**Who it is for**
- Specialist dealers sell this 5-inch FPV quadcopter drone to pilots who film fast flights and do their own repairs.
- Volume: 1,200 a year.

**What it must do**
- Run on a 22.2 V six-cell pack, with each propeller turning at 30,000 rpm under load.
- Cruise for 0.23 h at a mean of 140 W.
- Lift at least five times its all-up weight in bursts, with full payload.
- Carry a pack of up to 280 g and 80 mm (1,300 to 1,550 mAh), and a 160 g action camera whose mount takes 16 N upward or forward.
- Give the pilot a picture with no propeller in its middle 130°, adjustable from level to 35° up.
- Survive a 10 g landing at full load, flat or on one corner.
- Let a pilot change a broken arm without taking out the circuit boards.

**What it must fit**
- Case compartment: 360 × 300 × 85 mm, propellers on, pack off.
- Battery plug: XT60.
- Boards: M3 on a 30.5 mm square.
- Video unit: 33.5 mm square, 13 mm high, M2 on a 25.5 mm square.
- Pilot's camera: 20 mm wide, two M2 threads a side.
- Action camera: two 3 mm fingers of 7.5 mm radius, 3.2 mm apart, on an M5 bolt.
- Spare motors: M3 on a 16 mm circle. Spare propellers: 5 mm shaft with M5 thread.

**Limits**
- Mass without pack and action camera: 550 g at most.
- Outdoor use in dry weather, with dust and grass.

**Making**
- The maker is a small machining and moulding shop. It can't cut carbon fibre, and its moulded walls must be 1 mm or thicker.

---

I start with the weight. If I hold the airframe near 490 g, the pack and action camera bring it to 930 g, or 9.1 N. Five times that is 46 N, so each of four rotors must give over 11 N. A 10 g landing puts 91 N into the feet. It also puts 27 N on the pack's deck and 16 N on the action camera's mount.

**Keeping the propellers out of the picture**

The propellers are 129 mm across. A square X is the obvious layout. With the same 223 mm motor diagonal, it puts the edge of a front disc about 59° off the lens axis, inside the 65° that I need. So I swing the front arms out sideways. The front motors stand 193 mm apart and the rear ones 164 mm, with 133 mm between the rows. The disc edge then lies about 75° off axis with the camera level. Neighbouring discs clear each other by 4.8 mm, and a rear disc clears the tail of the deck by 3.7 mm. The whole is 322 × 262 mm over the discs.

The pack goes on top. Below, only 3.5 mm remains under the bottom plate, and more room would mean legs.

**Arms that come out alone**

A frame plate with all four arms in one piece saves screws, but one broken arm then means stripping the aircraft. I use four separate arms, 5 mm thick and 14 mm wide, between two 2.5 mm plates. Each has one M3 screw of its own and an open fork round a stack screw. With the arm screw out and the stack screws a turn loose, the arm slides outward and the boards stay. A cross-shaped key on two dowels fills the space between the four roots and takes their sideways load. One front outline and one rear outline serve both sides, turned over.

The maker can't cut carbon fibre, but could rout phenolic laminate. In a landing on one corner a phenolic arm would see 138 MPa, against the roughly 100 MPa I allow it, and it would ring near 60 Hz, too soft for sharp flight control. At 6 mm it would see 96 MPa, too close to call, and still ring at only about 80 Hz. So I buy arms, plates and key ready cut from carbon fibre laminate, with half the fibres along each arm. That needs no tooling and asks only for inside corners that a cutter can follow. Carbon conducts, so the lowest board stands 3.9 mm clear of the plate, and the receiver and the battery plug's cups are covered with heat-shrink tube. At full thrust a rear arm sees 15.5 N × 68 mm / (14 × 5²/6 mm³) = 18 MPa where its parallel shank ends. That is comfortable. Landings and stiffness ask for more, and I return to them below.

**Four direct drives**

A 22 × 7 mm stator wound for 1,950 rpm/V turns at 43,000 rpm unloaded on 22.2 V, which leaves room for 30,000 rpm under load. Its constant is 60/(2π × 1950) = 4.9 mN m/A. I estimate 15.5 N of thrust for 0.16 N m at 30,000 rpm, so a burst takes about 33 A a motor. The drive is rated at 0.1 N m lasting and 0.21 N m peak. Full thrust is therefore for bursts only.

The shaft runs in two 4 × 9 × 4 mm bearings against a land in the base, and a screw in its lower end carries the thrust. I could leave the bell loose on the shaft and trust the propeller nut to clamp it. But the nut's nylon ring drags, and the shaft would turn with it, so the bell is pressed on with 0.03 mm of interference. Base and bell are turned and milled from aluminium 7075-T6. The shaft is hardened 420 stainless steel. The flux ring is mild steel, because it must carry the magnets' field. Stators, magnets and bearings are bought.

At 2,400 of each hand a year, the propellers justify injection moulds, in polycarbonate. The blade keeps a wall of at least 1.1 mm and tapers to 0.5 mm only at its trailing edge.

**Nose, bay and deck**

The camera hangs between two 6 mm plates milled from 7075-T6, on silicone dampers. One screw a side is the pivot. The second swings in the damper's arc slot, and its head stops against the plate's window at 0° and 40°. A fixed wedge would be simpler but gives only one angle.

Aluminium standoffs keep a 22 mm bay open. The speed controller lies lowest, the flight controller above it, and the video unit behind. Side covers are moulded in PC-ABS, and their tabs stand in slots of the plates, so they need no screws. Arm guards and bumper are TPU mouldings with a flat parting. The GPS holder, antenna mount and receiver holder are printed in PA12 powder. At 1,200 a year, their slanted sockets and side openings would cost more mould slides than they merit.

Motor leads run along the arms under PVC sleeves and through a notch in each cover. The battery leads are tied to the deck's underside. At the flight controller the video lead has a latching plug of another series than the GPS lead, because both have six ways and one carries 9 V.

The frame is built first: bottom plate, dowels, key, middle plate, then arms. Video unit, camera cage, tail and motors follow, then the boards, the covers and the deck. Propellers go on last. For an arm change the leads stay soldered, but the sleeve is bonded to the arm and must be prised off.

**What holds and what doesn't**

- Speed, 30,000 rpm: to be tested; the winding leaves the margin.
- Burst lift: 4 × 15.5 = 62 N against 9.1 N, nearly seven to one. With the action camera on, the front pair carries about 60 % of the weight, so level lift stops near 51 N, still over five to one. To be tested, since the thrust is an estimate.
- Cruise: 140 W × 0.23 h = 32 Wh. A 1,550 mAh pack holds 34 Wh, so it must be almost emptied; 1,300 mAh gives about 12 minutes. Missed with the small pack, to be tested with the large one. A hover takes about 8 A, or 178 W, so whether a cruise gets by on 140 W must be measured too. Emptying a lithium pack that far also wears it out early, so I ask the client: is a shorter cruise enough, or may the pack weigh more than 280 g, at some cost in lift?
- Pack: met; 80 mm fits in the 89 mm between the camera's fingers and the cable tie.
- Action camera mount: met; 16 N upward puts about 10 N on each rear ear of the holder, which bends it to 10 × 3.8/(5.5 × 3²/6) = 5 MPa, where printed PA12 bears about 45 MPa. Forward, 16 N puts only 16 × 5.5/28 = 3 N on the rear pair.
- Picture: met for the propellers, about 72° a side at the worst tilt. The camera plates stand ahead of the lens and may show in a very wide picture; to be tested.
- Tilt: met, 0 to 40° for the 35° asked. The dampers' grip is to be tested.
- Landing: flat, each front foot takes about 28 N with the action camera on, so its arm sees 28 × 76/58 = 37 MPa, and the deck about 29 MPa under the pack. On one corner, a rear arm sees 91 × 88/58 = 138 MPa. I allow 300 MPa in carbon laminate, so the strength is met by these sums. At about 50 GPa the front arm bends 28 × 76³/(3 × 50000 × 146) = 0.6 mm in a flat landing, where a phenolic one would bend 4 mm. The screw heads under the belly, 1.8 mm above the ground, then stay clear. The bumper and its two screw heads stand only 0.3 mm up, so they touch; how hard is to be tested.
- Arm change: met; besides the four under the motor, one screw comes out, and the open 3.2 mm fork slides off its 3 mm stack screw.
- Case: met, 322 × 262 × about 73 mm in 360 × 300 × 85 mm.
- Mass: met; my tally with guards and covers comes to about 490 g of the 550 g allowed.
- Standard fittings: met as drawn, with XT60, boards on 30.5 mm, video unit on 25.5 mm, motors on 16 mm, a 20 mm camera seat, 3.4 mm gaps for the 3 mm fingers, and 5 mm shafts with M5.
- Moulded walls of 1 mm: missed at 0.8 mm beside the damper's slot and low in the arm guard's foot. The slot must narrow to 1.8 mm, and the foot's core end 1 mm higher. Whether the blades' 0.5 mm trailing edges fill is for the first mouldings to show.
- Outdoor use: met for dry weather. Dust and grass are to be tested, since the motors are open for cooling and unsealed.

The arms' ringing still needs a flight to prove it. In carbon I estimate 60 × √(50/7) = 160 Hz for a rear arm. In a hover the rotors turn at about 30,000 × √(9.1/62) = 11,500 rpm on average, or 190 Hz. But with the action camera on, the rear pair carries only 40 % of the weight and turns at about 30,000 × √(0.4 × 9.1/31) = 10,300 rpm, or 170 Hz, which is almost the arm's own. Whether balanced rotors and the flight controller's filters keep the ringing out of the control is to be tested. If they don't, arms and key must grow to 6 mm, which lifts a rear arm to about 210 Hz.

Smaller trade-offs remain. The action camera moves the centre of mass another 160 × 55/930 = 9.5 mm forward, to about 14 mm ahead of the centre of thrust, so the front motors work harder. Blades this thick cost some power. Carbon also shields radio, and the middle 25 mm of the receiver's antenna lies close under the middle plate, so the radio's range is to be tested.

Two hazards are more than trade-offs. In a burst the four motors give 4 × 0.16 N m × 3,142 rad/s = 2,010 W, so at 22.2 V they draw over 90 A through a 60 A plug, which can overheat and start a fire. So I set the flight controller to pull the throttle back to 35 A after a short burst, since at 60 A the motors would still exceed their lasting 0.1 N m. With the action camera on, that torque in front and two thirds of it behind take 2 × (248 + 135) W / 22.2 V = 35 A. A heating test of plug and motors has to set the burst's length, and long climbs at full power are lost. The speed controller bears its rated current only in the air of flight, so I set it to cut back by its own temperature too, for instance when the aircraft lies stuck in grass. I release the aircraft only with both limits set and the heating test done.

design.py (build123d, millimetres) builds the pieces and their assembly, and ends with product, the parts list, where each made piece names the folder of its shop programs. Its other words: bodies: what moves as one, the first standing still; joins: how the copies of a body hold; joints: a tree, each at 0 in the pose drawn; holds_by: the pair that keeps a setting, or hand, or load; stops: copies that meet at the end of a range; cables: drawn only; order: each copy with the way it comes from, and how far; show: about six seconds of the product at work; yearly: how many are made in a year; spec: the ratings, loads, sizes and flows of such a product; drives: what moves each axis; tools: tool points with their payload; balances: it walks, flies, swims or balances. Part 1 of 2:

FILE: design.py
"""5-inch FPV quadcopter with a deadcat frame. The nose points to -y; the origin lies on the floor under the board stack."""
import math

from build123d import *


# ---- Frame: heights
ARM_Z, ARM_T, PLATE_T, TOP_T, BAY = 6, 5, 2.5, 2, 22
BOTTOM_Z = ARM_Z - PLATE_T
ARM_TOP = ARM_Z + ARM_T
MID_TOP = ARM_TOP + PLATE_T
TOP_Z = MID_TOP + BAY
DECK = TOP_Z + TOP_T

# ---- Frame: places on the +x side
FRONT_MOTOR, REAR_MOTOR = (96.5, -46), (82, 87)
STACK = 30.5 / 2  # standard 30.5 mm board pattern
FRONT_ROOT, REAR_ROOT = (STACK, -STACK), (STACK, STACK)
FRONT_BOLT, REAR_BOLT = (28.5, -12), (28, 17.5)  # second screw of each arm
POST_X = 14.5
NOSE_SCREW, FRONT_POST = (POST_X, -70), (POST_X, -42)
MID_POST, REAR_POST = (POST_X, 48), (9.5, 90)
CHIN_SCREW, CHEEK_SCREW = (POST_X, -76.5), (POST_X, -58.5)  # under the camera plates
VTX_Y, VTX_HOLES = 68, 25.5 / 2  # standard 25.5 mm video pattern
M2_CLEAR, M3_CLEAR, M3_PRINTED, M3_CORE, NUT_HOLE, SINK_D = 2.2, 3.2, 3.6, 2.5, 4.2, 6.8
WASHER_T, NUT_T, FLANGE_D, FLANGE_T = 0.5, 1.5, 6.9, 0.7
DOWELS, DOWEL_D, DOWEL_SEAT, DOWEL_CLEAR = [(0, -7), (0, 7)], 2, 2.05, 2.1  # bonded into the bottom plate, they set key and middle plate on it

# ---- Outlines: corners (x, y, radius) of the +x half; for the arm's head and the guard, (along the arm, across it, radius) from the motor
ARM_HALF = 7
ARM_HEAD = [(-20, ARM_HALF, 20), (-9, 11, 6), (7, 11, 6), (20.5, 3.5, 4)]
ARM_WINDOW = [(10.5, 4.6, 1.5), (19.5, 0, 1.5), (10.5, -4.6, 1.5)]
KEY_HALF, KEY_REACH, KEY_PLAY = 3, 11, 0.1
KEY_SEAT = KEY_HALF + KEY_PLAY
FRONT_ARM_ROOT = [(KEY_SEAT, -18.3, 4)], [(KEY_SEAT, -KEY_SEAT, 2), (18, -KEY_SEAT, 8), (33, -8, 4)]  # before and after the fork
REAR_ARM_ROOT = [(35, 14, 5), (17, KEY_SEAT, 8)], [(KEY_SEAT, 12.4, 6)]
FORK_R, FORK_TIP_R = 1.5, 1
FRONT_WAIST, REAR_WAIST = -62, -68
BOTTOM_EDGE = [(18, -81, 3), (18, -55, 4), (16.5, -50.5, 4), (18.5, -46, 4), (18.5, -28, 8), (33.5, -17, 4), (33.5, -8, 4), (27, -2, 4), (27, 7, 4), (33, 13, 4), (33, 22, 4), (20, 27, 5), (9, 22, 5)]
BOTTOM_WINDOWS = [[(-9, -68, 2), (9, -68, 2), (8, -51, 2), (-8, -51, 2)], [(-8, -46, 2), (8, -46, 2), (10, -26, 2), (-10, -26, 2)]]
MID_EDGE = [(9, -34, 3), (12, -38, 3), (17, -38, 2), (19, -40.5, 2), (23, -40.5, 2), (27.5, -24, 8), (33.5, -17, 4), (33.5, -8, 4), (28, -2, 4), (28, 7, 4), (33, 13, 4), (33, 22, 4), (27, 31, 8), (22.5, 46, 4), (18.5, 52, 4), (18.5, 84, 5), (14, 94, 5), (11, 103, 3)]
MID_WINDOWS = [[(-8, -30, 2), (8, -30, 2), (8, -19, 2), (-8, -19, 2)], [(-15, 30, 2), (-5, 30, 2), (-5, 43, 2), (-15, 43, 2)], [(-8, 51, 2), (8, 51, 2), (8, 62, 2), (-8, 62, 2)]]
TOP_EDGE = [(8, -70, 2), (10.5, -74, 2), (18.3, -74, 3), (18.3, -44, 4), (22, -39, 3), (22, -24, 4), (18, -13, 4), (18, 35, 2), (22, 37.5, 1.5), (22, 46, 3), (18.5, 54, 6), (13.8, 72, 12), (13.8, 107, 4)]
TOP_WINDOW = [(6, -44.5, 2), (6, -28, 2)]  # for the GPS lead and the action camera's fingers
VENT_L, VENT_W, VENT_Y = 14, 4, (-16, 3, 22, 41)  # slots between the battery pads
POST_AF, POST_TAP = 5, 8  # hexagon bar

# ---- Camera cage: side view (y, z, radius)
CHEEK_T, CHEEK_BEVEL = 6, 0.8
CHEEK_EDGE = [(-54, ARM_Z, 2), (-54, 15, 4), (-58, 22, 6), (-62, TOP_Z, 2), (-82, TOP_Z, 4), (-88.5, 29.5, 8), (-92.5, 15, 3), (-82, ARM_Z, 4)]  # ahead of the lens at every tilt
CHEEK_SLOT, CHEEK_SLOT_W = [(-83, 25), (-85.5, 16.5)], 4
CHEEK_TAP, CHEEK_TOP_TAP, DRILL_PAST = 7, 5.5, 1.5
PIVOT, TILT, TILT_MID, TILT_SWING, LOCK_R = (-71, 20.75), 10, 20, 20, 6.5
TILT_RANGE = [TILT_MID - TILT - TILT_SWING, TILT_MID - TILT + TILT_SWING]
SEAT_L, SEAT_R, SEAT_BACK, CAMERA_SCREW_HEAD = 14, 3, 2.5, 3.8  # damper window
SEAT_H = 2 * LOCK_R * math.sin(math.radians(TILT_SWING)) + CAMERA_SCREW_HEAD  # its long sides stop the rear screw's head
CAMERA_W, CAMERA_H, CAMERA_BACK, CAMERA_FRONT, LENS_D, LENS_OUT, GLASS_D = 20, 23.3, 10, 4, 18, 15.5, 14.5  # standard 20 mm camera seat
DAMPER_LIP, DAMPER_PLUG, DAMPER_SQUEEZE = 1.5, 3.5, 0.3
CHEEK_IN = POST_X - CHEEK_T / 2

# ---- Motor, heights from its foot; the inside is that of a 2207 motor
MOTOR_PCD, FOOT_D, FOOT_T, SCALLOP_R, SCALLOP_AT, SHAFT_HOLE = 16, 22.5, 3, 5, 12.3, 6.5  # standard 16 mm motor pattern
SHOULDER_D, TUBE_D, TUBE_TOP, LAND_D = 12.2, 10.6, 13.6, 7.8
BEARING_ID, BEARING_OD, BEARING_W, RACE_D, LOW_BEARING = 4, 9, 4, 5.6, 2.6  # bearing 684
BALL_D, BALL_PLAY = 1.6, 0.03
HIGH_BEARING = TUBE_TOP - BEARING_W
STATOR_D, STATOR_H, STATOR_Z, YOKE_D, SLOTS, TOOTH_W, END_TURN = 22, 7, 6.1, 13, 12, 1.5, 1.5
BELL_D, RING_ID, RING_Z, RING_TOP, REGISTER_Z, RIM_TOP, PROP_SEAT = 27.5, 25.4, 4.6, 15, 13.6, 17, 18.5
RING_EDGE, POST_EDGE, BEARING_GRIP, JOURNAL_PLAY = 0.2, 0.1, 0.01, 0.01
JOURNAL_D = BEARING_ID - JOURNAL_PLAY  # a slip fit, so that the bell comes off by its end screw
POLES, MAGNET_H, MAGNET_ARC, AIR_GAP, GLUE = 14, 7.5, 21, 0.2, 0.02
SPACER_H, NOTCH_ARC, PUTTY_ARC, PUTTY_H = 2, MAGNET_ARC + 0.5, 25, 1.2  # teeth of the bell's skirt stand between the magnets
SKIRT_Z = REGISTER_Z - SPACER_H
SKIRT_ID, HUB_Z, BELL_HUB_D, BELL_BORE = 23.6, 15, 12, 5.5
BELL_GRIP = 0.03  # a force fit in the reamed bore, which keeps the shaft from turning with the propeller's lock nut
SPOKES, SPOKE_W, WINDOW_IN, WINDOW_OUT, WINDOW_R = 6, 1.6, 6.5, 11.8, 1.3
SHAFT_END, SHAFT_TOP, COLLAR_D, COLLAR_Z, STEP_D, PROP_D, THREAD_Z, TIP_BORE = 1.5, 32.5, 6.5, 14, 5.4, 5, 24.5, 2  # standard 5 mm propeller shaft with M5
END_THREAD, END_TAP, SHIM_T = 2.5, 5, 0.3

# ---- Propeller
BLADES, HUB_D, HUB_H, HUB_BORE, HUB_DRAFT = 3, 13.4, 7, 5.05, 1
CORE_IN, CORE_OUT, CORE_ARC, CORE_H = 3.8, 5.3, 56, 5.4  # pockets in the hub's underside, between the blades' roots
BLADE_WALL, BOAT_TAIL = 1.1, 0.5  # polycarbonate is moulded 1 mm thick at least, so the blade keeps that wall and closes to its trailing edge in a short taper
# Stations: radius, leading edge round and high, trailing edge round and high, thickness, thickness of the trailing edge, camber in per cent.
BLADE_ROOT = [(5.4, 4.7, 4.7, -4.7, 1.7, 4.2, 2, 3), (6.4, 5.6, 4.9, -5.6, 1.5, 4.7, 2.2, 3), (6.7, 5.2, 4.9, -5.2, 1.6, 4, 1.6, 3),
              (7.3, 4.9, 5.1, -4.9, 1.6, 3.3, 1.1, 3)]  # the first lies in the hub, the others are the fillet from the hub to the blade
BLADE = [*BLADE_ROOT, (8.5, 4.9, 5.4, -4.9, 1.4, 2.8, 0.8, 3), (12, 5.8, 6, -5.8, 1, 2.25, 0.5, 4), (17, 6.9, 6.4, -7.1, 0.7, 1.8, 0.5, 4.5), (27, 7.3, 6.5, -7.8, 1, 1.5, 0.5, 4.5),
         (40, 6, 6.3, -6.7, 2.1, 1.3, 0.5, 4.5), (52, 4.4, 5.4, -5.3, 2.8, 1.2, 0.5, 4), (60, 2.7, 4.3, -3.9, 2.7, 1.15, 0.5, 3.5), (64.5, 0.7, 3.4, -2.5, 2.7, 1.15, 0.5, 3)]
# name, place, angle of a blade, hand (1: anticlockwise from above)
ROTORS = [("front left", FRONT_MOTOR, 112, -1), ("front right", (-FRONT_MOTOR[0], FRONT_MOTOR[1]), 14, 1),
          ("rear right", (-REAR_MOTOR[0], REAR_MOTOR[1]), 86, -1), ("rear left", REAR_MOTOR, 16, 1)]

# ---- Guards, covers and holders
DRAFT = 1.5
GUARD_EDGE = [(-12, 8.5, 3), (-8, 13, 5), (8, 13.3, 7), (23, 5, 5.5)]
GUARD_FLOOR, GUARD_RIM, GUARD_RIM_FROM, GUARD_PLAY = 2, 5.5, 7.5, 0.15
HEAD_WAY = 6.2  # passes a motor screw's head, but not a guard screw's flange
GUARD_FOOT, FOOT_SLOPE, FOOT_CORE_SLOPE = [(9.4, 8.5, 3), (20, 4.5, 3)], 25, 10
BUMPER_EDGE = [(18, -72.5, 2), (18, -81, 3), (11, -84, 3)]
BUMPER_FLOOR, BUMPER_SKID, BUMPER_SKID_L, BUMPER_LIP, BUMPER_LIP_HALF = 1.5, 1.7, 8, 5, 9.5
COVER_Y = (FRONT_POST[1] + MID_POST[1]) / 2
COVER_WALL, COVER_X, COVER_END_X, COVER_FLAT, COVER_FLARE, COVER_HALF = 1.5, 26, 20, 26, 35, 41
COVER_KNEE, COVER_TOP, COVER_TOP_X = 27, 33.6, 22.5
TAB_AT, TAB_W, TAB_H, TAB_PLAY, COVER_PLAY = 38, 3.6, 1.8, 0.15, 0.2
RIB_X, RIB_L, RIB_T, RIB_Z, LOW_RIB_X, LOW_RIB_L = 17.5, 58, 1.3, 32.7, 19.4, 50
WIRE_NOTCH, WIRE_NOTCH_TOP, PORT_W, PORT_H = 46, 21.4, 13.2, 7.2  # standard USB-C plug body of 12.35 x 6.5
SLEEVE_L, SLEEVE_W, SLEEVE_H, SLEEVE_WALL, SLEEVE_FROM = 40, 9.5, 4, 1, -23
CAP_W, CAP_FRONT, CAP_BACK, CAP_TOP, CAP_BROW, CAP_WALL = 21.4, -80, -42.5, 47, 41, 1.5
BOSS_D, BOSS_H, RAIL_W = 7.5, 3, 3
# Standard action camera clevis: two fingers of 3 mm and R7.5, 3.2 apart, on an M5 bolt with a nut of 8 across flats
PRONGS, FINGER_R, EYE, EYE_R, EYE_BORE = [(-6.8, 4), (0, 2.8), (6.8, 4)], 7.8, (-34.4, 43), 4.6, 5.3
EYE_NUT, NUT_SEAT = 8.3, (3.5, 9.5, 1.2)  # the seat's width, length and shift aft
PIN_Y, PIN_R, PIN_TIP, HALO_Y, HALO_A, HALO_B, HALO_GAP, RELIEF_W, RELIEF_H = -56, 4.4, -69, -69.5, 8, 6.5, 9, 1.1, 0.6
GPS_W, GPS_H, GPS_Y, PRINT_PLAY = 18, 6, -55, 0.7
MOUNT_RING, MOUNT_BLOCK, MOUNT_H, MOUNT_PLAY = 9, (91, 105), 12, 0.4
SOCKET_D, SOCKET_L, FERRULE_D, FERRULE_L, COAX_WAY = 7, 20, 4, 15, 3.4
TONGUE_W, TONGUE_FROM, TONGUE_TO, SLIT_W, BARB, BARB_SLOPE = 2.2, 9, 17.2, 0.8, 0.3, 25  # the antenna goes in and comes out with about 10 N
ANTENNA_FOOT, ANTENNA_LEAN, ANTENNA_SPLAY, ANTENNA_L, STEM_D, RADOME_D, RADOME_L = (5, 102, 21.5), 36, 27, 52, 3, 10.5, 15
RX_SIZE, RX_Y, TRAY_H, TRAY_DEEP, TRAY_WALL, TRAY_EAR, DIPOLE_Y, DIPOLE_L, DIPOLE_D = (11, 18, 3.5), 74.5, 5.6, 4.3, 1.2, 2, 98, 132, 3
DIPOLE_HUB = (9, 5, 4)
PAD_EDGE, PAD_T, PAD_X = [(5.25, -26, 2), (5.25, 39, 2), (2.75, 44, 2), (2.75, 60, 2)], 1.5, 8  # each narrows beside a top screw

# ---- Straps: front edge y, and the middle line (x, z) from the top plate's +x edge over the buckle to the tail
STRAP_W, STRAP_T, STRAP_Z, PATCH_T, BUCKLE_WIRE = 20, 1.4, TOP_Z - 0.7, 0.6, 1.6
PATCH_IN, SEAM_IN, SEAM_W, SEAM_DEEP, TAIL_R = 1.5, 2.7, 0.6, 0.2, 4
BUCKLE_WRAP = (BUCKLE_WIRE + STRAP_T) / 2
FRONT_STRAP_Y, REAR_STRAP_Y, STRAP_RISE = -9.5, 15, 18
FRONT_ARCH = [(21.8, 37.6), (16.5, 45), (8, 51), (-2, 54.3), (-13, 53), (-23, 49.5), (-30, 44)]
FRONT_LOOP = [(-43.8, 41), (-45.8, 47), (-40, 55), (-24, 59.3), (-10, 59.6)]
FRONT_TAIL = [(0, 57.5), (8, 53.7), (17, 47.6), (26, 39.3), (33.5, 30.3), (40, 22)]
REAR_ARCH = [(21.5, 39), (18, 50), (11, 59), (1, 63.8), (-9, 62.4), (-18, 58), (-25, 50.5)]
REAR_LOOP = [(-37.3, 48), (-37, 56), (-30, 66.5), (-19, 70.5), (-8, 72)]
REAR_TAIL = [(4, 68.2), (13, 61), (20.3, 52), (25, 43), (30, 33.5), (33.5, 26)]
BUCKLE_SPAN, FRONT_BUCKLE, REAR_BUCKLE = 11, (-24.5, 10), (-22.5, 33)  # inner bar's x, and the angle at which the buckle rises

BOARD_T, GROMMET_D, GROMMET_HOLE, GROMMET_LIP = 1.6, 6.4, 4, 2.4
GROMMET_H = BOARD_T + 2 * GROMMET_LIP
ESC_Z = MID_TOP + NUT_T + GROMMET_LIP
FC_Z = ESC_Z + GROMMET_H
ESC_HALF, ESC_END, FC_HALF, FC_END, BOARD_R = 22, 25, 19, 20, 3
PHASE_X, PHASE_Y = 20, (2.1, 6.3, 10.5)
BATTERY_PAD, CAPACITOR_PADS = (4.5, 21.2), [(10.5, 23), (15.5, 23)]
SOCKET_DEEP, SOCKET_H, SOCKET_IN = 4.25, 2.9, 0.8  # JST SH, 1 mm pitch
PRESS = 0.02  # the grip of a plug in its socket
# The 9 V outlet for the video unit is a JST GH of six ways: its plug enters no SH socket, and no SH plug mates with it.
GH_PITCH, GH_SOCKET, GH_PLUG, GH_FLOOR, GH_OUT = 1.25, (10.75, 4.05, 4.25), (8.75, 5.7, 2.2), 0.35, 2.2  # standard SM06B-GHS-TB and GHR-06V-S
LATCH_W, LATCH_T, LATCH_Z, LATCH_ROOT, LATCH_PLAY, HOOK_Y, HOOK_L, HOOK_H = 4, 0.3, 3.4, 0.4, 0.15, 0.7, 1, 0.45
# name: series, ways, middle of the mouth (x, y), board's top face, turn from a mouth toward -y
SOCKETS = {"esc": ("SH", 8, (-5.5, SOCKET_IN - ESC_END), ESC_Z + BOARD_T, 0), "stack": ("SH", 8, (-5.5, SOCKET_IN - FC_END), FC_Z + BOARD_T, 0),
           "gps": ("SH", 6, (6, SOCKET_IN - FC_END), FC_Z + BOARD_T, 0), "video": ("GH", 6, (5, FC_END - SOCKET_IN), FC_Z + BOARD_T, 180),
           "radio": ("SH", 4, (-7, FC_END - SOCKET_IN), FC_Z + BOARD_T, 180)}
USB_Z = FC_Z + BOARD_T + 1.6
VTX_W, VTX_H = 33.5, 13  # standard housing of the video unit
CAPACITOR_D, CAPACITOR_L, CAPACITOR_AT = 10, 16, (13, 27)
XT60_W, XT60_H, XT60_UP, XT60_PITCH, XT60_CUP, XT60_Y, XT60_PLAY = 15.5, 8, 12, 7.2, 4.3, 100, 0.35  # standard XT60 panel plug
XT60_FLANGE, XT60_SCREW, XT60_THREAD = (27, XT60_H, 4), (20.5 / 2, XT60_Y), 2.5
UFL_D, UFL_H, UFL_LEDGE = 2, 1.2, (4.5, 4.5, 2.2)  # standard U.FL socket
CAMERA_WAYS = 7  # the camera's plug is as wide as an SH plug of so many ways
PHASE_D, BATTERY_D, SIGNAL_D = 1.8, 4.2, 0.7
TIE_Y, TIE_W, TIE_T, TIE_HEAD, TIE_TAIL, TIE_SLOT = 65, 3.6, 1.1, (6, 6, 4.5), 11, (5.4, 2)
TIE_X = BATTERY_D + TIE_SLOT[1] / 2
PACK_L = 78  # six cells of 1,300 to 1,550 mAh; 90 is the longest that lies between the camera's clevis and the tie
PACK_Y = TIE_Y - (TIE_HEAD[1] + PACK_L) / 2  # back against the tie, the pack balances the camera in the nose

UP = (Align.CENTER, Align.CENTER, Align.MIN)
DOWN = (Align.CENTER, Align.CENTER, Align.MAX)


def outline(corners):
    """A face inside corners (x, y, radius)."""
    if sum(a[0] * b[1] - a[1] * b[0] for a, b in zip(corners, [*corners[1:], corners[0]])) < 0:
        corners = corners[::-1]
    with BuildSketch() as sketch:
        with BuildLine():
            FilletPolyline([c[:2] for c in corners], radius=[c[2] for c in corners], close=True)
        make_face()
    return sketch.face()


def about_y(half):
    return [*half, *((-x, y, r) for x, y, r in reversed(half))]


def about_x(half):
    return [*half, *((x, -y, r) for x, y, r in reversed(half))]


def pairs(*places):
    """Each place and its twin on the -x side."""
    return [(side * x, y) for x, y in places for side in (1, -1)]


def arm_frame(motor):
    """At a motor's axis on the floor, x outward along its arm."""
    root = math.copysign(STACK, motor[0]), math.copysign(STACK, motor[1])
    return Location((*motor, 0), math.degrees(math.atan2(motor[1] - root[1], motor[0] - root[0])))


def on_arm(motor, along, across, z=0):
    return tuple((arm_frame(motor) * Pos(along, across, z)).position)


def ring_of(count, diameter, first=0):
    return [(diameter / 2 * math.cos(a), diameter / 2 * math.sin(a)) for a in (math.radians(first + 360 * k / count) for k in range(count))]


def section(points):
    """A half section (radius, height), to revolve about z."""
    with BuildSketch(Plane.XZ) as sketch:
        with BuildLine():
            Polyline(points, close=True)
        make_face()
    return sketch.sketch


def hexagon(across, z):
    with BuildSketch(Plane.XY.offset(z)) as sketch:
        RegularPolygon(across / 2, 6, major_radius=False)
    return sketch.sketch


MOTOR_HOLES = ring_of(4, MOTOR_PCD, 45)
CLAMP_HOLES, GUARD_HOLES = MOTOR_HOLES[0::2], MOTOR_HOLES[1::2]
ARM_BOLTS = pairs(FRONT_BOLT, REAR_BOLT)
STACK_BOLTS = pairs(FRONT_ROOT, REAR_ROOT)
VTX_BOLTS = pairs((VTX_HOLES, VTX_Y - VTX_HOLES), (VTX_HOLES, VTX_Y + VTX_HOLES))
TAB_SLOTS = pairs((COVER_END_X - COVER_WALL / 2, COVER_Y - TAB_AT), (COVER_END_X - COVER_WALL / 2, COVER_Y + TAB_AT))
TAB_SLOT = TAB_W + COVER_WALL + 2 * TAB_PLAY, COVER_WALL + 2 * TAB_PLAY


# ---------------------------------------------------------------- Frame
def fork(motor, screw):
    """Corners of the open slot round a stack screw: with its outer screw out, the arm pulls free and the boards stay"""
    ends = [on_arm(motor, M3_CLEAR / 2 - math.dist(motor, screw), side * M3_CLEAR / 2)[:2] for side in (-1, 1)]
    inward = (Vector(screw) - Vector(motor)).normalized()
    tips = [Vector(x, y) + inward * min((x - KEY_SEAT) / abs(inward.X), (abs(y) - KEY_SEAT) / abs(inward.Y)) for x, y in ends]
    return [(tips[0].X, tips[0].Y, FORK_TIP_R), *((x, y, FORK_R) for x, y in ends), (tips[1].X, tips[1].Y, FORK_TIP_R)]


def arm(motor, corners, waist, stack_screw, bolt):
    """Drawn for the +x side; turned over, it serves the other."""
    root = [*corners[0], *fork(motor, stack_screw), *corners[1]]
    edge = [(*on_arm(motor, u, v)[:2], r) for u, v, r in about_x(ARM_HEAD)]
    flare = (*on_arm(motor, waist, math.copysign(ARM_HALF, -motor[1]))[:2], 12)
    with BuildPart() as part:
        extrude(outline([*edge, *root, flare] if motor[1] < 0 else [*edge, flare, *root]), ARM_T)
        extrude(outline([(*on_arm(motor, u, v)[:2], r) for u, v, r in ARM_WINDOW]), ARM_T, mode=Mode.SUBTRACT)
        with Locations(bolt, *(on_arm(motor, u, v) for u, v in MOTOR_HOLES)):
            Hole(M3_CLEAR / 2)
        with Locations(motor):
            Hole(SHAFT_HOLE / 2)
    return part.part


def make_front_arm():
    return arm(FRONT_MOTOR, FRONT_ARM_ROOT, FRONT_WAIST, FRONT_ROOT, FRONT_BOLT)


def make_rear_arm():
    return arm(REAR_MOTOR, REAR_ARM_ROOT, REAR_WAIST, REAR_ROOT, REAR_BOLT)


def make_arm_key():
    """A cross between the four roots, which takes their sideways load"""
    with BuildPart() as part:
        extrude(outline(about_y(about_x([(KEY_HALF, KEY_REACH, 1), (KEY_HALF, KEY_HALF, 1.6), (KEY_REACH, KEY_HALF, 1)]))), ARM_T)
        with Locations(*DOWELS):
            Hole(DOWEL_CLEAR / 2)
    return part.part


def make_bottom_plate():
    with BuildPart() as part:
        extrude(outline(about_y(BOTTOM_EDGE)), PLATE_T)
        extrude([outline(window) for window in BOTTOM_WINDOWS], PLATE_T, mode=Mode.SUBTRACT)
        with Locations(*ARM_BOLTS, *STACK_BOLTS, *pairs(FRONT_POST, CHIN_SCREW, CHEEK_SCREW)):
            Hole(M3_CLEAR / 2)
        with Locations(*DOWELS):
            Hole(DOWEL_SEAT / 2)
    return part.part


def make_middle_plate():
    with BuildPart() as part:
        extrude(outline(about_y(MID_EDGE)), PLATE_T)
        extrude([outline(window) for window in MID_WINDOWS], PLATE_T, mode=Mode.SUBTRACT)
        with BuildSketch():
            with Locations(*TAB_SLOTS):
                SlotOverall(*TAB_SLOT, rotation=90)
        extrude(amount=PLATE_T, mode=Mode.SUBTRACT)
        with Locations(*ARM_BOLTS, *STACK_BOLTS):
            Hole(NUT_HOLE / 2)
        with Locations(*pairs(MID_POST, REAR_POST)):
            Hole(M3_CLEAR / 2)
        with Locations(*VTX_BOLTS):
            Hole(M2_CLEAR / 2)
        with Locations(*DOWELS):
            Hole(DOWEL_CLEAR / 2)
    return part.part


def make_top_plate():
    with BuildPart() as part:
        extrude(outline(about_y(TOP_EDGE)), TOP_T)
        extrude(outline(about_y(TOP_WINDOW)), TOP_T, mode=Mode.SUBTRACT)
        with BuildSketch():
            with Locations((0, XT60_Y)):
                RectangleRounded(XT60_W + 2 * XT60_PLAY, XT60_H + 2 * XT60_PLAY, 1.5)
            with Locations(*TAB_SLOTS):
                SlotOverall(*TAB_SLOT, rotation=90)
            with Locations(*pairs((TIE_X, TIE_Y))):
                SlotOverall(*TIE_SLOT, rotation=90)
            with Locations(*((0, y) for y in VENT_Y)):
                SlotOverall(VENT_L, VENT_W, rotation=90)
        extrude(amount=TOP_T, mode=Mode.SUBTRACT)
        with Locations(*pairs(NOSE_SCREW, FRONT_POST)):
            Hole(M3_CLEAR / 2)
        with Locations(*pairs(XT60_SCREW)):
            Hole(XT60_THREAD / 2 + 0.1)
        with Locations(*((x, y, TOP_T) for x, y in pairs(MID_POST, REAR_POST))):
            CounterSinkHole(M3_CLEAR / 2, SINK_D / 2, counter_sink_angle=90)
    return part.part


def standoff(length):
    end = POST_AF / 2 - POST_EDGE
    with BuildPart() as part:
        extrude(hexagon(POST_AF, 0), length)
        revolve(section([(0, 0), (end, 0), (end + 1, 1), (end + 1, length - 1), (end, length), (0, length)]), Axis.Z, mode=Mode.INTERSECT)
        Hole(M3_CORE / 2)
        with Locations((0, 0, 0), (0, 0, length - POST_TAP)):
            Cylinder(1.5, POST_TAP, align=UP, mode=Mode.SUBTRACT)  # M3
    return part.part


def make_short_standoff():
    return standoff(BAY)


def make_long_standoff():
    return standoff(TOP_Z - ARM_Z)


# ---------------------------------------------------------------- Camera cage
CHEEK_HOLES = [(CHIN_SCREW[1], ARM_Z, 1, CHEEK_TAP), (CHEEK_SCREW[1], ARM_Z, 1, CHEEK_TAP), (NOSE_SCREW[1], TOP_Z, -1, CHEEK_TOP_TAP)]


def make_camera_plate():
    """Lies flat: its x is the aircraft's y, its y the height. Bevelled on both faces, so it serves either side."""
    with BuildPart() as part:
        extrude(outline(CHEEK_EDGE), CHEEK_T)
        chamfer(part.edges().group_by(Axis.Z)[0] + part.edges().group_by(Axis.Z)[-1], CHEEK_BEVEL)
        with BuildSketch():
            with Locations(Location(PIVOT, -TILT_MID) * Pos(SEAT_BACK, 0)):
                RectangleRounded(SEAT_L, SEAT_H, SEAT_R)
            SlotArc(Edge.make_line(*CHEEK_SLOT), CHEEK_SLOT_W)
        extrude(amount=CHEEK_T, mode=Mode.SUBTRACT)
        for y, z, way, depth in CHEEK_HOLES:
            with Locations(Plane((y, z, CHEEK_T / 2), z_dir=(0, way, 0))):
                Cylinder(1.5, depth, align=UP, mode=Mode.SUBTRACT)  # M3
                Cylinder(M3_CORE / 2, depth + DRILL_PAST, align=UP, mode=Mode.SUBTRACT)
    return part.part


def make_camera_damper():
    """The plug fills the plate's window, and the lip presses on the camera. The rear screw runs in the arc slot"""
    lip = CHEEK_IN - CAMERA_W / 2 + DAMPER_SQUEEZE
    with BuildPart() as part:
        with BuildSketch():
            with Locations((SEAT_BACK, 0)):
                RectangleRounded(SEAT_L + 2 * DAMPER_LIP, SEAT_H + 2 * DAMPER_LIP, SEAT_R + DAMPER_LIP)
        extrude(amount=-lip)
        with BuildSketch():
            with Locations((SEAT_BACK, 0)):
                RectangleRounded(SEAT_L, SEAT_H, SEAT_R)
        extrude(amount=DAMPER_PLUG)
        with BuildSketch():
            Circle(M2_CLEAR / 2)
            SlotArc(Edge.make_circle(LOCK_R, start_angle=-TILT_SWING, end_angle=TILT_SWING), M2_CLEAR)
        extrude(amount=DAMPER_PLUG + lip, both=True, mode=Mode.SUBTRACT)
    return part.part


def make_camera():
    """The pivot is its x axis; it looks toward -y."""
    with BuildPart() as part:
        with BuildSketch(Plane.YZ):
            with Locations(((CAMERA_BACK - CAMERA_FRONT) / 2, 0)):
                RectangleRounded(CAMERA_BACK + CAMERA_FRONT, CAMERA_H, 3)
        extrude(amount=CAMERA_W / 2, both=True)
        with BuildSketch(Plane.XZ):
            Circle(LENS_D / 2)
        extrude(amount=LENS_OUT)
        chamfer(part.edges().sort_by(Axis.Y)[0], 0.8)
        with BuildSketch(Plane.XZ.offset(LENS_OUT)):
            Circle(GLASS_D / 2)
        extrude(amount=-1.5, mode=Mode.SUBTRACT)
        with Locations(*(Plane((side * CAMERA_W / 2, y, 0), z_dir=(side, 0, 0)) for side in (1, -1) for y in (0, LOCK_R))):
            Cylinder(1, 4, align=DOWN, mode=Mode.SUBTRACT)  # M2
    return part.part


def make_camera_lens():
    with BuildPart() as part:
        with BuildSketch(Plane.XZ):
            with BuildLine():
                rim = Polyline((0, 1.4), (0, 0), (GLASS_D / 2, 0), (GLASS_D / 2, 0.4))
                TangentArc(rim @ 0, rim @ 1, tangent=(1, 0))
            make_face()
        revolve(axis=Axis.Z)
    return part.part


# ---------------------------------------------------------------- Motor
def base_section():
    seat, land, lead = (BEARING_OD - BEARING_GRIP) / 2, LAND_D / 2, 0.3
    return [(seat + lead, 0), (FOOT_D / 2, 0), (FOOT_D / 2, FOOT_T), (SHOULDER_D / 2, FOOT_T), (SHOULDER_D / 2, STATOR_Z), (TUBE_D / 2, STATOR_Z), (TUBE_D / 2, TUBE_TOP - 0.2),
            (TUBE_D / 2 - 0.2, TUBE_TOP), (seat + lead, TUBE_TOP), (seat, TUBE_TOP - lead), (seat, HIGH_BEARING), (land, HIGH_BEARING), (land, LOW_BEARING + BEARING_W),
            (seat, LOW_BEARING + BEARING_W), (seat, lead)]


def make_motor_base():
    with BuildPart() as part:
        revolve(section(base_section()), Axis.Z)
        with PolarLocations(SCALLOP_AT, 4):
            Cylinder(SCALLOP_R, FOOT_T, align=UP, mode=Mode.SUBTRACT)  # the leads leave through one of them
        with Locations(*MOTOR_HOLES):
            Cylinder(1.5, FOOT_T, align=UP, mode=Mode.SUBTRACT)  # M3
    return part.part


def sector(inner, outer, angle):
    """A piece of a ring, centred on +x."""
    arcs = [Edge.make_circle(r, start_angle=-angle / 2, end_angle=angle / 2) for r in (inner, outer)]
    face = Face(Wire([*arcs, *(Edge.make_line(arcs[0] @ end, arcs[1] @ end) for end in (0, 1))]))
    return face if face.normal_at().Z > 0 else -face


def make_stator_core():
    shoe = sector(STATOR_D / 2 - 0.8, STATOR_D / 2, 24)
    with BuildPart() as part:
        with BuildSketch():
            Circle(YOKE_D / 2)
            with PolarLocations(0, SLOTS):
                Rectangle(STATOR_D / 2 - 0.4, TOOTH_W, align=(Align.MIN, Align.CENTER))
                add(shoe)
        extrude(amount=STATOR_H)
        with Locations(Rot(180, 0, 0)):
            CounterSinkHole(TUBE_D / 2 + GLUE, TUBE_D / 2 + 0.3, counter_sink_angle=90)
    return part.part


def make_stator_winding():
    """A coil on each tooth, linked by a ring of crossing wires."""
    start, length, width = YOKE_D / 2 + 0.1, 3.4, 3.3
    with BuildPart() as coil:
        with BuildSketch(Plane.YZ.offset(start)):
            with Locations((0, STATOR_H / 2)):
                RectangleRounded(width, STATOR_H + 2 * END_TURN, 1.3)
                Rectangle(TOOTH_W, STATOR_H, mode=Mode.SUBTRACT)
        extrude(amount=length)
    with BuildPart() as part:
        with BuildSketch(Plane.XY.offset(-1.1)):
            Circle(start + 0.9)
            Circle(start - 0.2, mode=Mode.SUBTRACT)
        extrude(amount=0.8)
        with PolarLocations(0, SLOTS):
            add(coil.part)
    return part.part


def bell_section():
    rim, register, bore = BELL_D / 2, RING_ID / 2 - GLUE, BELL_BORE / 2
    return [(bore + 0.3, HUB_Z), (SKIRT_ID / 2, HUB_Z), (SKIRT_ID / 2, SKIRT_Z), (register - 0.3, SKIRT_Z),
            (register, SKIRT_Z + 0.3), (register, RING_TOP), (rim, RING_TOP), (rim, RIM_TOP - 0.6), (rim - 0.6, RIM_TOP), (WINDOW_OUT, RIM_TOP),
            (BELL_HUB_D / 2, PROP_SEAT - 0.6), (BELL_HUB_D / 2 - 0.6, PROP_SEAT), (bore, PROP_SEAT), (bore, HUB_Z + 0.3)]


def bell_window():
    with BuildSketch() as sketch:
        add(sector(WINDOW_IN, WINDOW_OUT - 0.1, 360 / SPOKES))
        for side in (1, -1):
            Rectangle(BELL_D, SPOKE_W, rotation=side * 180 / SPOKES, mode=Mode.SUBTRACT)
        fillet(sketch.vertices(), WINDOW_R)
    return sketch.face()


def make_motor_bell():
    """A notch in the skirt for each magnet sets the poles evenly"""
    window, notch = Pos(0, 0, HUB_Z) * bell_window(), Pos(0, 0, SKIRT_Z) * sector(STATOR_D / 2, BELL_D / 2, NOTCH_ARC)
    with BuildPart() as part:
        revolve(section(bell_section()), Axis.Z)
        extrude([Rot(0, 0, 360 * k / SPOKES) * window for k in range(SPOKES)], PROP_SEAT - HUB_Z, dir=(0, 0, 1), mode=Mode.SUBTRACT)
        extrude([Rot(0, 0, 360 * k / POLES) * notch for k in range(POLES)], SPACER_H, mode=Mode.SUBTRACT)
    return part.part


def make_rotor_ring():
    """The steel flux ring that carries the magnets."""
    return ring(RING_ID, BELL_D, RING_TOP - RING_Z, RING_EDGE)


def make_magnet():
    with BuildPart() as part:
        extrude(sector(STATOR_D / 2 + AIR_GAP, RING_ID / 2 - GLUE, MAGNET_ARC), MAGNET_H)
    return part.part


def make_balancing_putty():
    """A dab in the ring's lip under the magnets; its place and size are found for each rotor on the balancing machine"""
    with BuildPart() as part:
        extrude(sector(SKIRT_ID / 2, RING_ID / 2 - GLUE, PUTTY_ARC), -PUTTY_H)
    return part.part


def shaft_section():
    """The outside, from the lower end up."""
    journal, seat, prop = JOURNAL_D / 2, (BELL_BORE + BELL_GRIP) / 2, PROP_D / 2
    return [(journal - 0.3, SHAFT_END), (journal, SHAFT_END + 0.3), (journal, TUBE_TOP), (STEP_D / 2, TUBE_TOP), (STEP_D / 2, COLLAR_Z), (COLLAR_D / 2, COLLAR_Z), (COLLAR_D / 2, HUB_Z),
            (seat, HUB_Z), (seat, PROP_SEAT - 0.6), (prop, PROP_SEAT - 0.1), (prop, SHAFT_TOP - 0.6), (prop - 0.6, SHAFT_TOP)]


def make_motor_shaft():
    with BuildPart() as part:
        revolve(section([(0, SHAFT_END), *shaft_section(), (0, SHAFT_TOP)]), Axis.Z)
        with Locations((0, 0, SHAFT_TOP)):
            Cylinder(TIP_BORE / 2, SHAFT_TOP - THREAD_Z, align=DOWN, mode=Mode.SUBTRACT)
        with Locations((0, 0, SHAFT_END)):
            Cylinder(END_THREAD / 2, END_TAP, align=UP, mode=Mode.SUBTRACT)  # M2.5
            Cylinder(2.05 / 2, END_TAP + DRILL_PAST, align=UP, mode=Mode.SUBTRACT)
    return part.part


# ---------------------------------------------------------------- Propeller
def blade_point(station, along, side=0):
    """On a station's aerofoil, from its nose (0) to its tail (1): the back (side 1), the mean line (0) or the face (-1).
    The aerofoils lie on cylinders about the shaft; the two at the ends are flat."""
    r, nose, nose_z, tail, tail_z, thick, land, camber = station
    chord = math.hypot(nose - tail, nose_z - tail_z)
    wall = max(land, BLADE_WALL)
    half = side and (math.sqrt(1 - (1 - along) ** (3 * chord / wall)) * (wall - (wall - land) * along ** (chord / BOAT_TAIL)) / 2  # the wall, rounded at the nose and tapered at the tail
                     + 1.3 * (thick - wall) * math.sqrt(along) * (1 - along))  # the swell, greatest at a third of the chord
    mean = camber / 100 * chord * 4 * along * (1 - along)
    across, z = nose + (tail - nose) * along, nose_z + (tail_z - nose_z) * along + (mean + side * half) * chord / (nose - tail)
    if station in (BLADE[0], BLADE[-1]):
        return Vector(math.sqrt(r * r - max(nose, -tail) ** 2), across, z)
    return Vector(r * math.cos(across / r), r * math.sin(across / r), z)


def blade_section(station):
    """A cambered aerofoil with a round nose and a narrow land at its tail."""
    steps = [math.sin(math.pi * k / 32) ** 2 for k in range(17)]
    points = [blade_point(station, along, -1) for along in steps[:0:-1]] + [blade_point(station, along, 1) for along in steps]
    return Wire([Edge.make_spline(points, parameters=list(range(len(points)))), Edge.make_line(points[-1], points[0])])


def blade_loft(sections):
    """A solid through a section at each station; the root's fillet and the blade are each one smooth skin."""
    root = len(BLADE_ROOT)
    skins = [face for run in (sections[:2], sections[1:root + 1], sections[root:]) for face in Shell.make_loft(run).faces()]
    return Solid(Shell([Face(sections[0]), *skins, Face(sections[-1])])).fix()


def propeller(hand):
    blade, taper = blade_loft([blade_section(station) for station in BLADE]), HUB_H * math.tan(math.radians(HUB_DRAFT))
    with BuildPart() as pocket:
        for z, inset in ((0, 0), (CORE_H, taper / 2)):
            with BuildSketch(Plane.XY.offset(z)) as level:
                add(sector(CORE_IN + inset, CORE_OUT - inset, CORE_ARC - 2 * math.degrees(inset / CORE_IN)))
                fillet(level.vertices(), 0.6)
        loft()
    with BuildPart() as part:
        Cone(HUB_D / 2, HUB_D / 2 - taper, HUB_H, rotation=(0, 0, 180 / BLADES), align=UP)
        with PolarLocations(0, BLADES):
            add(blade)
        with PolarLocations(0, BLADES, start_angle=180 / BLADES):
            add(pocket.part, mode=Mode.SUBTRACT)
        Hole(HUB_BORE / 2)
        if hand < 0:
            mirror(about=Plane.XZ, mode=Mode.REPLACE)
    return part.part


def make_propeller_ccw():
    return propeller(1)


def make_propeller_cw():
    return propeller(-1)


# ---------------------------------------------------------------- Guards, covers and holders
def guard_pocket():
    """Cores the guard's foot from above"""
    with BuildPart() as part:
        extrude(Pos(0, 0, ARM_Z) * -outline(ARM_WINDOW), ARM_Z - GUARD_FLOOR, taper=FOOT_CORE_SLOPE)
    return part.part


def make_arm_guard():
    """A shoe under the motor, with a rim round the arm's tip and a foot; x runs outward along the arm."""
    edge, tip, core = outline(about_x(GUARD_EDGE)), offset(outline(about_x(ARM_HEAD[1:])), GUARD_PLAY), guard_pocket()
    with BuildPart() as part:
        extrude(Pos(0, 0, ARM_Z) * edge, GUARD_RIM, taper=DRAFT)
        extrude(Pos(0, 0, ARM_Z) * tip, GUARD_RIM, taper=-DRAFT, mode=Mode.SUBTRACT)
        split(bisect_by=Plane((GUARD_RIM_FROM, 0, ARM_Z), z_dir=(1, 0, -0.5)))
        extrude(Pos(0, 0, ARM_Z) * -edge, GUARD_FLOOR, taper=DRAFT)
        extrude(Pos(0, 0, ARM_Z - GUARD_FLOOR) * -outline(about_x(GUARD_FOOT)), ARM_Z - GUARD_FLOOR, taper=FOOT_SLOPE)
        add(core, mode=Mode.SUBTRACT)
        with Locations(*CLAMP_HOLES):
            Hole(HEAD_WAY / 2)  # these two screws bear on the arm itself and clamp the motor hard
        with Locations(*GUARD_HOLES):
            Hole(M3_CLEAR / 2)  # these two hold the guard under their flanges
        Hole(SHAFT_HOLE / 2)
    return part.part


def make_bumper():
    """A skid under the nose, with a lip before the bottom plate's edge, moulded like the guards"""
    edge = Pos(0, 0, BOTTOM_Z) * outline(about_y(BUMPER_EDGE))
    front, plate = BUMPER_EDGE[-1][1], BOTTOM_EDGE[0][1] - GUARD_PLAY
    with BuildPart() as part:
        extrude(-edge, BUMPER_FLOOR)
        with BuildSketch(Plane.XY.offset(BOTTOM_Z - BUMPER_FLOOR)):
            with Locations((0, front + 0.5 + BUMPER_SKID_L / 2)):
                RectangleRounded(2 * BUMPER_LIP_HALF, BUMPER_SKID_L, 2)
        extrude(amount=-BUMPER_SKID, taper=FOOT_SLOPE)
        with BuildSketch(Plane.XY.offset(BOTTOM_Z)):
            with Locations((0, (front + plate) / 2)):
                RectangleRounded(2 * BUMPER_LIP_HALF, plate - front - 0.2, 1)
        extrude(amount=BUMPER_LIP, taper=DRAFT)
        with Locations(*pairs(CHIN_SCREW)):
            Hole(M3_CLEAR / 2)
    return part.part


def cover_room(inset, reach=70):
    """All that lies inboard of the cover's outer face, less inset."""
    flare = inset * math.tan(math.atan2(COVER_X - COVER_END_X, COVER_FLARE - COVER_FLAT) / 2)
    lean = (COVER_X - COVER_TOP_X) / (COVER_TOP - COVER_KNEE)
    knee = COVER_KNEE - inset * math.tan(math.atan(lean) / 2)
    plan = about_x([(-reach, reach, 0), (COVER_END_X - inset, reach, 0), (COVER_END_X - inset, COVER_FLARE - flare, 0), (COVER_X - inset, COVER_FLAT - flare, 0)])
    shoulder = [(COVER_X - inset + lean, knee - 1), (COVER_END_X - inset + 0.5, knee + (COVER_X - COVER_END_X - 0.5) / lean), (COVER_END_X - inset + 0.5, reach), (reach, reach), (reach, knee - 1)]
    with BuildPart() as room:
        with BuildSketch():
            Polygon([p[:2] for p in reversed(plan)], align=None)
        extrude(amount=reach, both=True)
        extrude(section(shoulder), reach, both=True, mode=Mode.SUBTRACT)
    return room.part


def make_side_cover():
    """Drawn on the +x side about y = 0; turned half round, it serves the other. Four tabs stand in slots of the plates."""
    outer, inner = cover_room(0), cover_room(COVER_WALL)
    with BuildPart() as part:
        with BuildSketch(Plane.YZ):
            with Locations((0, MID_TOP)):
                Rectangle(2 * COVER_HALF, BAY - COVER_PLAY, align=(Align.CENTER, Align.MIN))
                RectangleRounded(WIRE_NOTCH, 2 * (WIRE_NOTCH_TOP - MID_TOP), 2, mode=Mode.SUBTRACT)
            with Locations(*((y, MID_TOP + BAY / 2) for y in (-TAB_AT, TAB_AT))):
                Rectangle(TAB_W, BAY + 2 * TAB_H)
            with Locations((0, COVER_TOP)):
                Rectangle(2 * COVER_FLARE + 0.4, BAY, align=(Align.CENTER, Align.MIN), mode=Mode.SUBTRACT)  # the straps pass here
            with Locations((0, USB_Z)):
                RectangleRounded(PORT_W, PORT_H, 2, mode=Mode.SUBTRACT)
            with Locations(*((y, z) for y in (-30.5, 30.5) for z in (18, 22.5))):
                SlotOverall(5.5, 2, mode=Mode.SUBTRACT)  # vents
        extrude(amount=COVER_X + 1)
        add(outer, mode=Mode.INTERSECT)
        add(inner, mode=Mode.SUBTRACT)
        with BuildSketch(Plane.YZ.offset(COVER_TOP_X)):
            with Locations((0, RIB_Z)):
                Rectangle(RIB_L, RIB_T)
        extrude(amount=RIB_X - COVER_TOP_X, taper=1)  # stiffens the free edge, and leans on the stack screws under a hard grip
        with BuildSketch(Plane.YZ.offset(COVER_X - COVER_WALL)):
            with Locations((0, WIRE_NOTCH_TOP + 0.2)):
                Rectangle(LOW_RIB_L, RIB_T, align=(Align.CENTER, Align.MIN))
        extrude(amount=LOW_RIB_X - COVER_X + COVER_WALL, taper=1)  # carries the bridge between notch and port, and leans on the grommets
    return part.part


def sleeve_section():
    """A channel that is laid over three leads, with two flutes along its back."""
    with BuildSketch() as sketch:
        RectangleRounded(SLEEVE_W, 2 * SLEEVE_H, 1.4)
        RectangleRounded(SLEEVE_W - 2 * SLEEVE_WALL, 2 * (SLEEVE_H - SLEEVE_WALL), 0.5, mode=Mode.SUBTRACT)
        split(bisect_by=Plane.ZX)
        with Locations(*((x, SLEEVE_H + 0.8) for x in (-1.4, 1.4))):
            Circle(1, mode=Mode.SUBTRACT)
    return sketch.face()


def make_wire_sleeve():
    with BuildPart() as part:
        extrude(Plane.YZ * sleeve_section(), SLEEVE_L, dir=(1, 0, 0))
    return part.part


def pin_drop(inset):
    """The drop of the location pin on the GPS cap."""
    r, reach = PIN_R - inset, (PIN_Y - PIN_TIP) * (1 - inset / PIN_R)
    touch = Vector(r * math.sqrt(1 - (r / reach) ** 2), PIN_Y - r * r / reach)
    twin, tip = Vector(-touch.X, touch.Y), Vector(0, PIN_Y - reach)
    return Face(Wire([Edge.make_three_point_arc(touch, (0, PIN_Y + r), twin), Edge.make_line(twin, tip), Edge.make_line(tip, touch)]))

def make_gps_holder():
    """Stands on the top plate, at z = 0, covers the GPS module, and carries the action camera on its three prongs."""
    high, length, eye, cheek = CAP_TOP - DECK, CAP_BACK - CAP_FRONT, (EYE[0], EYE[1] - DECK), PRONGS[-1][0] + PRONGS[-1][1] / 2
    drops = [pin_drop(inset) for inset in (0, RELIEF_W)]
    with BuildPart() as part:
        with BuildSketch():
            with Locations((0, CAP_FRONT + length / 2)):
                RectangleRounded(CAP_W, length, 2)
        extrude(amount=high)
        chamfer(part.edges().group_by(Axis.Z)[-1], 0.7)
        with BuildSketch():
            with Locations(*pairs(NOSE_SCREW, FRONT_POST)):
                Circle(BOSS_D / 2)
            with Locations((POST_X, NOSE_SCREW[1]), (-POST_X, NOSE_SCREW[1])):
                Rectangle(RAIL_W, FRONT_POST[1] - NOSE_SCREW[1], align=(Align.CENTER, Align.MIN))
            with Locations(*((0, y) for y in (NOSE_SCREW[1], FRONT_POST[1]))):
                Rectangle(2 * POST_X, BOSS_D - 2)
        extrude(amount=BOSS_H)
        with Locations((0, *eye)):
            Cylinder(FINGER_R, 2 * cheek, rotation=(0, 90, 0), mode=Mode.SUBTRACT)  # room for the camera's fingers
        for x, width in PRONGS:
            with BuildSketch(Plane.YZ.offset(x)):
                Polygon((CAP_BACK - 1, 0), (eye[0] + EYE_R, 0), (eye[0] + EYE_R, eye[1]), (eye[0], high), (CAP_BACK - 1, high), align=None)
                with Locations(eye):
                    Circle(EYE_R)
                    Circle(EYE_BORE / 2, mode=Mode.SUBTRACT)
            extrude(amount=width / 2, both=True)
        with BuildSketch(Plane.YZ.offset(cheek)):
            with Locations((eye[0] + NUT_SEAT[2], 0)):
                Rectangle(NUT_SEAT[1], eye[1], align=(Align.CENTER, Align.MIN))
            with Locations(eye):
                RegularPolygon(EYE_NUT / 2, 6, major_radius=False, mode=Mode.SUBTRACT)
        extrude(amount=NUT_SEAT[0])  # keeps the bolt's nut from turning
        with Locations((0, NOSE_SCREW[1])):
            Box(2 * POST_X, FRONT_POST[1] - NOSE_SCREW[1], CAP_WALL, align=(Align.CENTER, Align.MIN, Align.MIN))
        with Locations((0, CAP_FRONT)):
            Box(CAP_W, 11, 2 * (CAP_BROW - DECK), mode=Mode.SUBTRACT)  # room for the lens as it tilts up
        with Locations((0, GPS_Y)):
            Box(GPS_W + PRINT_PLAY, GPS_W + PRINT_PLAY, high - CAP_WALL, align=UP, mode=Mode.SUBTRACT)
        with Locations((0, CAP_FRONT + CAP_WALL)):
            Box(GPS_W, 12.5, high - CAP_WALL, align=(Align.CENTER, Align.MIN, Align.MIN), mode=Mode.SUBTRACT)
        with Locations((0, GPS_Y)):
            Box(9.2, eye[0] - EYE_R - 1.5 - GPS_Y, 3.5, align=(Align.CENTER, Align.MIN, Align.MIN), mode=Mode.SUBTRACT)  # way for the GPS plug and lead
        with Locations(*pairs(NOSE_SCREW, FRONT_POST)):
            Hole(M3_PRINTED / 2)
        with BuildSketch(Plane.XY.offset(high)):
            with Locations((0, HALO_Y)):
                Ellipse(HALO_A, HALO_B)
                Ellipse(HALO_A - RELIEF_W, HALO_B - RELIEF_W, mode=Mode.SUBTRACT)
                Rectangle(HALO_GAP, HALO_B, align=(Align.CENTER, Align.MIN), mode=Mode.SUBTRACT)
            add(drops[0])
            add(drops[1], mode=Mode.SUBTRACT)
            with Locations((0, PIN_Y)):
                Circle(1.5)
        extrude(amount=RELIEF_H)
    return part.part


def antenna_plane(side):
    """At an antenna's foot, z along its stem."""
    lean, splay = math.radians(ANTENNA_LEAN), math.radians(ANTENNA_SPLAY)
    x, y, z = ANTENNA_FOOT
    stem = Vector(side * math.sin(splay), math.cos(splay) * math.sin(lean), math.cos(splay) * math.cos(lean))
    return Plane((side * x, y, z), x_dir=stem.cross(Vector(0, 0, 1)), z_dir=stem)


def make_antenna_mount():
    """Two sleeves keep the rear standoffs from turning, and carry a block with a socket for each antenna.
    The socket's closed tube bears a blow on the antenna, and two tongues in its wall snap over the ferrule"""
    front, back = MOUNT_BLOCK
    room, lip, rise = (FERRULE_D + MOUNT_PLAY) / 2, FERRULE_D / 2 - BARB, 1 / math.tan(math.radians(BARB_SLOPE))
    start, crest = FERRULE_L - MOUNT_PLAY / 2 * rise, FERRULE_L + BARB * rise
    with BuildPart() as hollow:
        revolve(section([(0, -8), (COAX_WAY / 2, -8), (COAX_WAY / 2, 0), (room, 0), (room, start), (lip, crest), (lip, crest + 0.4), (room, TONGUE_TO),
                         (room, SOCKET_L - 0.4), (room + 0.4, SOCKET_L), (0, SOCKET_L)]), Axis.Z)
        with BuildSketch(Plane.XY.offset(start)):
            Circle(room)
            Rectangle(SOCKET_D, TONGUE_W, mode=Mode.SUBTRACT)
        extrude(amount=TONGUE_TO - start)  # only the tongues keep the barb
        with BuildSketch(Plane.YZ):
            with Locations(*pairs(((TONGUE_W + SLIT_W) / 2, (TONGUE_FROM + TONGUE_TO + SLIT_W) / 2))):
                SlotOverall(TONGUE_TO + SLIT_W - TONGUE_FROM, SLIT_W, rotation=90)
            with Locations((0, TONGUE_TO + SLIT_W / 2)):
                Rectangle(TONGUE_W + SLIT_W, SLIT_W)
        extrude(amount=SOCKET_D / 2 + 0.1, both=True)
    with BuildPart() as part:
        with BuildSketch(Plane.XY.offset(MID_TOP)):
            with Locations((0, (front + back) / 2)):
                RectangleRounded(2 * REAR_POST[0] + 1, back - front, 4)
        extrude(amount=MOUNT_H)
        chamfer(part.edges().group_by(Axis.Z)[-1], 1.5)
        with Locations(*((x, y, MID_TOP) for x, y in pairs(REAR_POST))):
            Cylinder(MOUNT_RING / 2, BAY - MOUNT_PLAY, align=UP)
        with BuildSketch(Plane.XY.offset(MID_TOP)):
            with Locations(*pairs(REAR_POST)):
                RegularPolygon((POST_AF + MOUNT_PLAY) / 2, 6, major_radius=False)
        extrude(amount=BAY, mode=Mode.SUBTRACT)
        with Locations(antenna_plane(1), antenna_plane(-1)):
            Cylinder(SOCKET_D / 2, SOCKET_L, align=UP)
            add(hollow.part, mode=Mode.SUBTRACT)
        with Locations((0, front - 1, MID_TOP + 1.5)):
            Box(11, 10, MOUNT_H - 3.5, align=(Align.CENTER, Align.MIN, Align.MIN), mode=Mode.SUBTRACT)
    return part.part


def make_receiver_holder():
    """A tray under the tail, closed by the middle plate at z = 0"""
    wide, long, high = RX_SIZE
    front, back = RX_Y - (long + PRINT_PLAY) / 2 - TRAY_WALL, DIPOLE_Y + (DIPOLE_HUB[1] + PRINT_PLAY) / 2 + TRAY_WALL
    with BuildPart() as part:
        with BuildSketch():
            with Locations((0, RX_Y)):
                RectangleRounded(wide + PRINT_PLAY + 2 * TRAY_WALL, long + PRINT_PLAY + 2 * TRAY_WALL, 1.2)
            with Locations((0, (front + back) / 2)):
                RectangleRounded(wide + 1, back - front, 1.5)
            with Locations((0, DIPOLE_Y)):
                RectangleRounded(2 * REAR_POST[0] + 3, 2 * (back - DIPOLE_Y), 2)
        extrude(amount=-TRAY_H)
        with BuildSketch():
            with Locations((0, REAR_POST[1])):
                SlotCenterToCenter(2 * REAR_POST[0], MOUNT_RING)
        extrude(amount=-TRAY_EAR)
        with Locations(*pairs(REAR_POST)):
            Hole(M3_PRINTED / 2)
        with Locations((0, RX_Y)):
            Box(wide + PRINT_PLAY, long + PRINT_PLAY, TRAY_DEEP, align=DOWN, mode=Mode.SUBTRACT)
        with Locations((0, DIPOLE_Y)):
            Box(DIPOLE_HUB[0] + PRINT_PLAY, DIPOLE_HUB[1] + PRINT_PLAY, TRAY_DEEP, align=DOWN, mode=Mode.SUBTRACT)
            Box(DIPOLE_L, DIPOLE_D + PRINT_PLAY, TRAY_DEEP, align=DOWN, mode=Mode.SUBTRACT)
        with Locations((0, front - 1)):
            Box(6 + PRINT_PLAY, DIPOLE_Y - front, TRAY_DEEP, align=(Align.CENTER, Align.MIN, Align.MAX), mode=Mode.SUBTRACT)  # way for both leads
    return part.part


def make_battery_pad():
    with BuildPart() as part:
        extrude(outline(about_y(PAD_EDGE)), PAD_T)
    return part.part


# ---------------------------------------------------------------- Boards
def board(half, end):
    with BuildPart() as part:
        with BuildSketch():
            RectangleRounded(2 * half, 2 * end, BOARD_R)
        extrude(amount=BOARD_T)
        with Locations(*STACK_BOLTS):
            Hole(GROMMET_HOLE / 2)
    return part.part


def make_speed_controller():
    return board(ESC_HALF, ESC_END)


def make_flight_controller():
    return board(FC_HALF, FC_END)


# ---------------------------------------------------------------- Bought parts
def screw(d, length, head, key):
    """head: its half section from the bearing face up."""
    top = head[-1][1]
    with BuildPart() as part:
        revolve(section([(0, -length), (d / 2 - 0.3, -length), (d / 2, 0.3 - length), (d / 2, min(head[0][1], 0)), *(p for p in head if p[0] != d / 2), (0, top)]), Axis.Z)
        extrude(hexagon(key, top), -0.35 * d, mode=Mode.SUBTRACT)
    return part.part


def make_button_screw(length, d=3, head=(5.7, 1.65), key=2):
    """ISO 7380."""
    with BuildPart() as part:
        with BuildSketch(Plane.XZ):
            with BuildLine():
                side = Polyline((0.65 * key, head[1]), (0, head[1]), (0, -length), (d / 2 - 0.35, -length), (d / 2, 0.35 - length), (d / 2, 0), (head[0] / 2, 0), (head[0] / 2, 0.25))
                RadiusArc(side @ 0, side @ 1, 1.1 * d)
            make_face()
        revolve(axis=Axis.Z)
        extrude(hexagon(key, head[1]), -0.35 * d, mode=Mode.SUBTRACT)
    return part.part


def make_flanged_screw(length):
    """ISO 7380-2 M3."""
    plain = make_button_screw(length)
    with BuildPart() as part:
        Cylinder(FLANGE_D / 2, FLANGE_T, align=UP)
        Hole(2)
        add(plain)
    return part.part


def make_dowel():
    with BuildPart() as part:
        Cylinder(DOWEL_D / 2, MID_TOP - BOTTOM_Z, align=UP)
        chamfer(part.edges().filter_by(GeomType.CIRCLE), 0.2)
    return part.part


def make_sunk_screw():
    return screw(3, 8, [(1.5, -1.86), (3.36, 0)], 2)


def make_cap_screw(length):
    return screw(2, length, [(1.9, 0), (1.9, 1.8), (1.75, 2)], 1.5)


def make_shaft_screw():
    return screw(END_THREAD, 4, [(3, 0), (3, 0.9), (2.7, 1.2)], 1.5)


def ring(bore, outside, high, edge=0):
    with BuildPart() as part:
        Cylinder(outside / 2, high, align=UP)
        Hole(bore / 2)
        if edge:
            chamfer(part.edges().filter_by(GeomType.CIRCLE), edge)
    return part.part


def bearing_ring(outer):
    """One ring of a deep-groove bearing; the row of balls is drawn as a bead on the outer ring"""
    plain = ring(RACE_D + 0.3, BEARING_OD, BEARING_W, 0.15) if outer else ring(BEARING_ID, RACE_D, BEARING_W, 0.15)
    with BuildPart() as part:
        add(plain)
        with Locations((0, 0, BEARING_W / 2)):
            Torus((BEARING_ID + BEARING_OD) / 4, BALL_D / 2 + (0 if outer else BALL_PLAY), mode=Mode.ADD if outer else Mode.SUBTRACT)
    return part.part


def make_press_nut():
    with BuildPart() as part:
        revolve(section([(1.5, -0.9), (NUT_HOLE / 2, -0.9), (NUT_HOLE / 2, 0), (3.15, 0), (3.15, NUT_T), (1.5, NUT_T)]), Axis.Z)
    return part.part
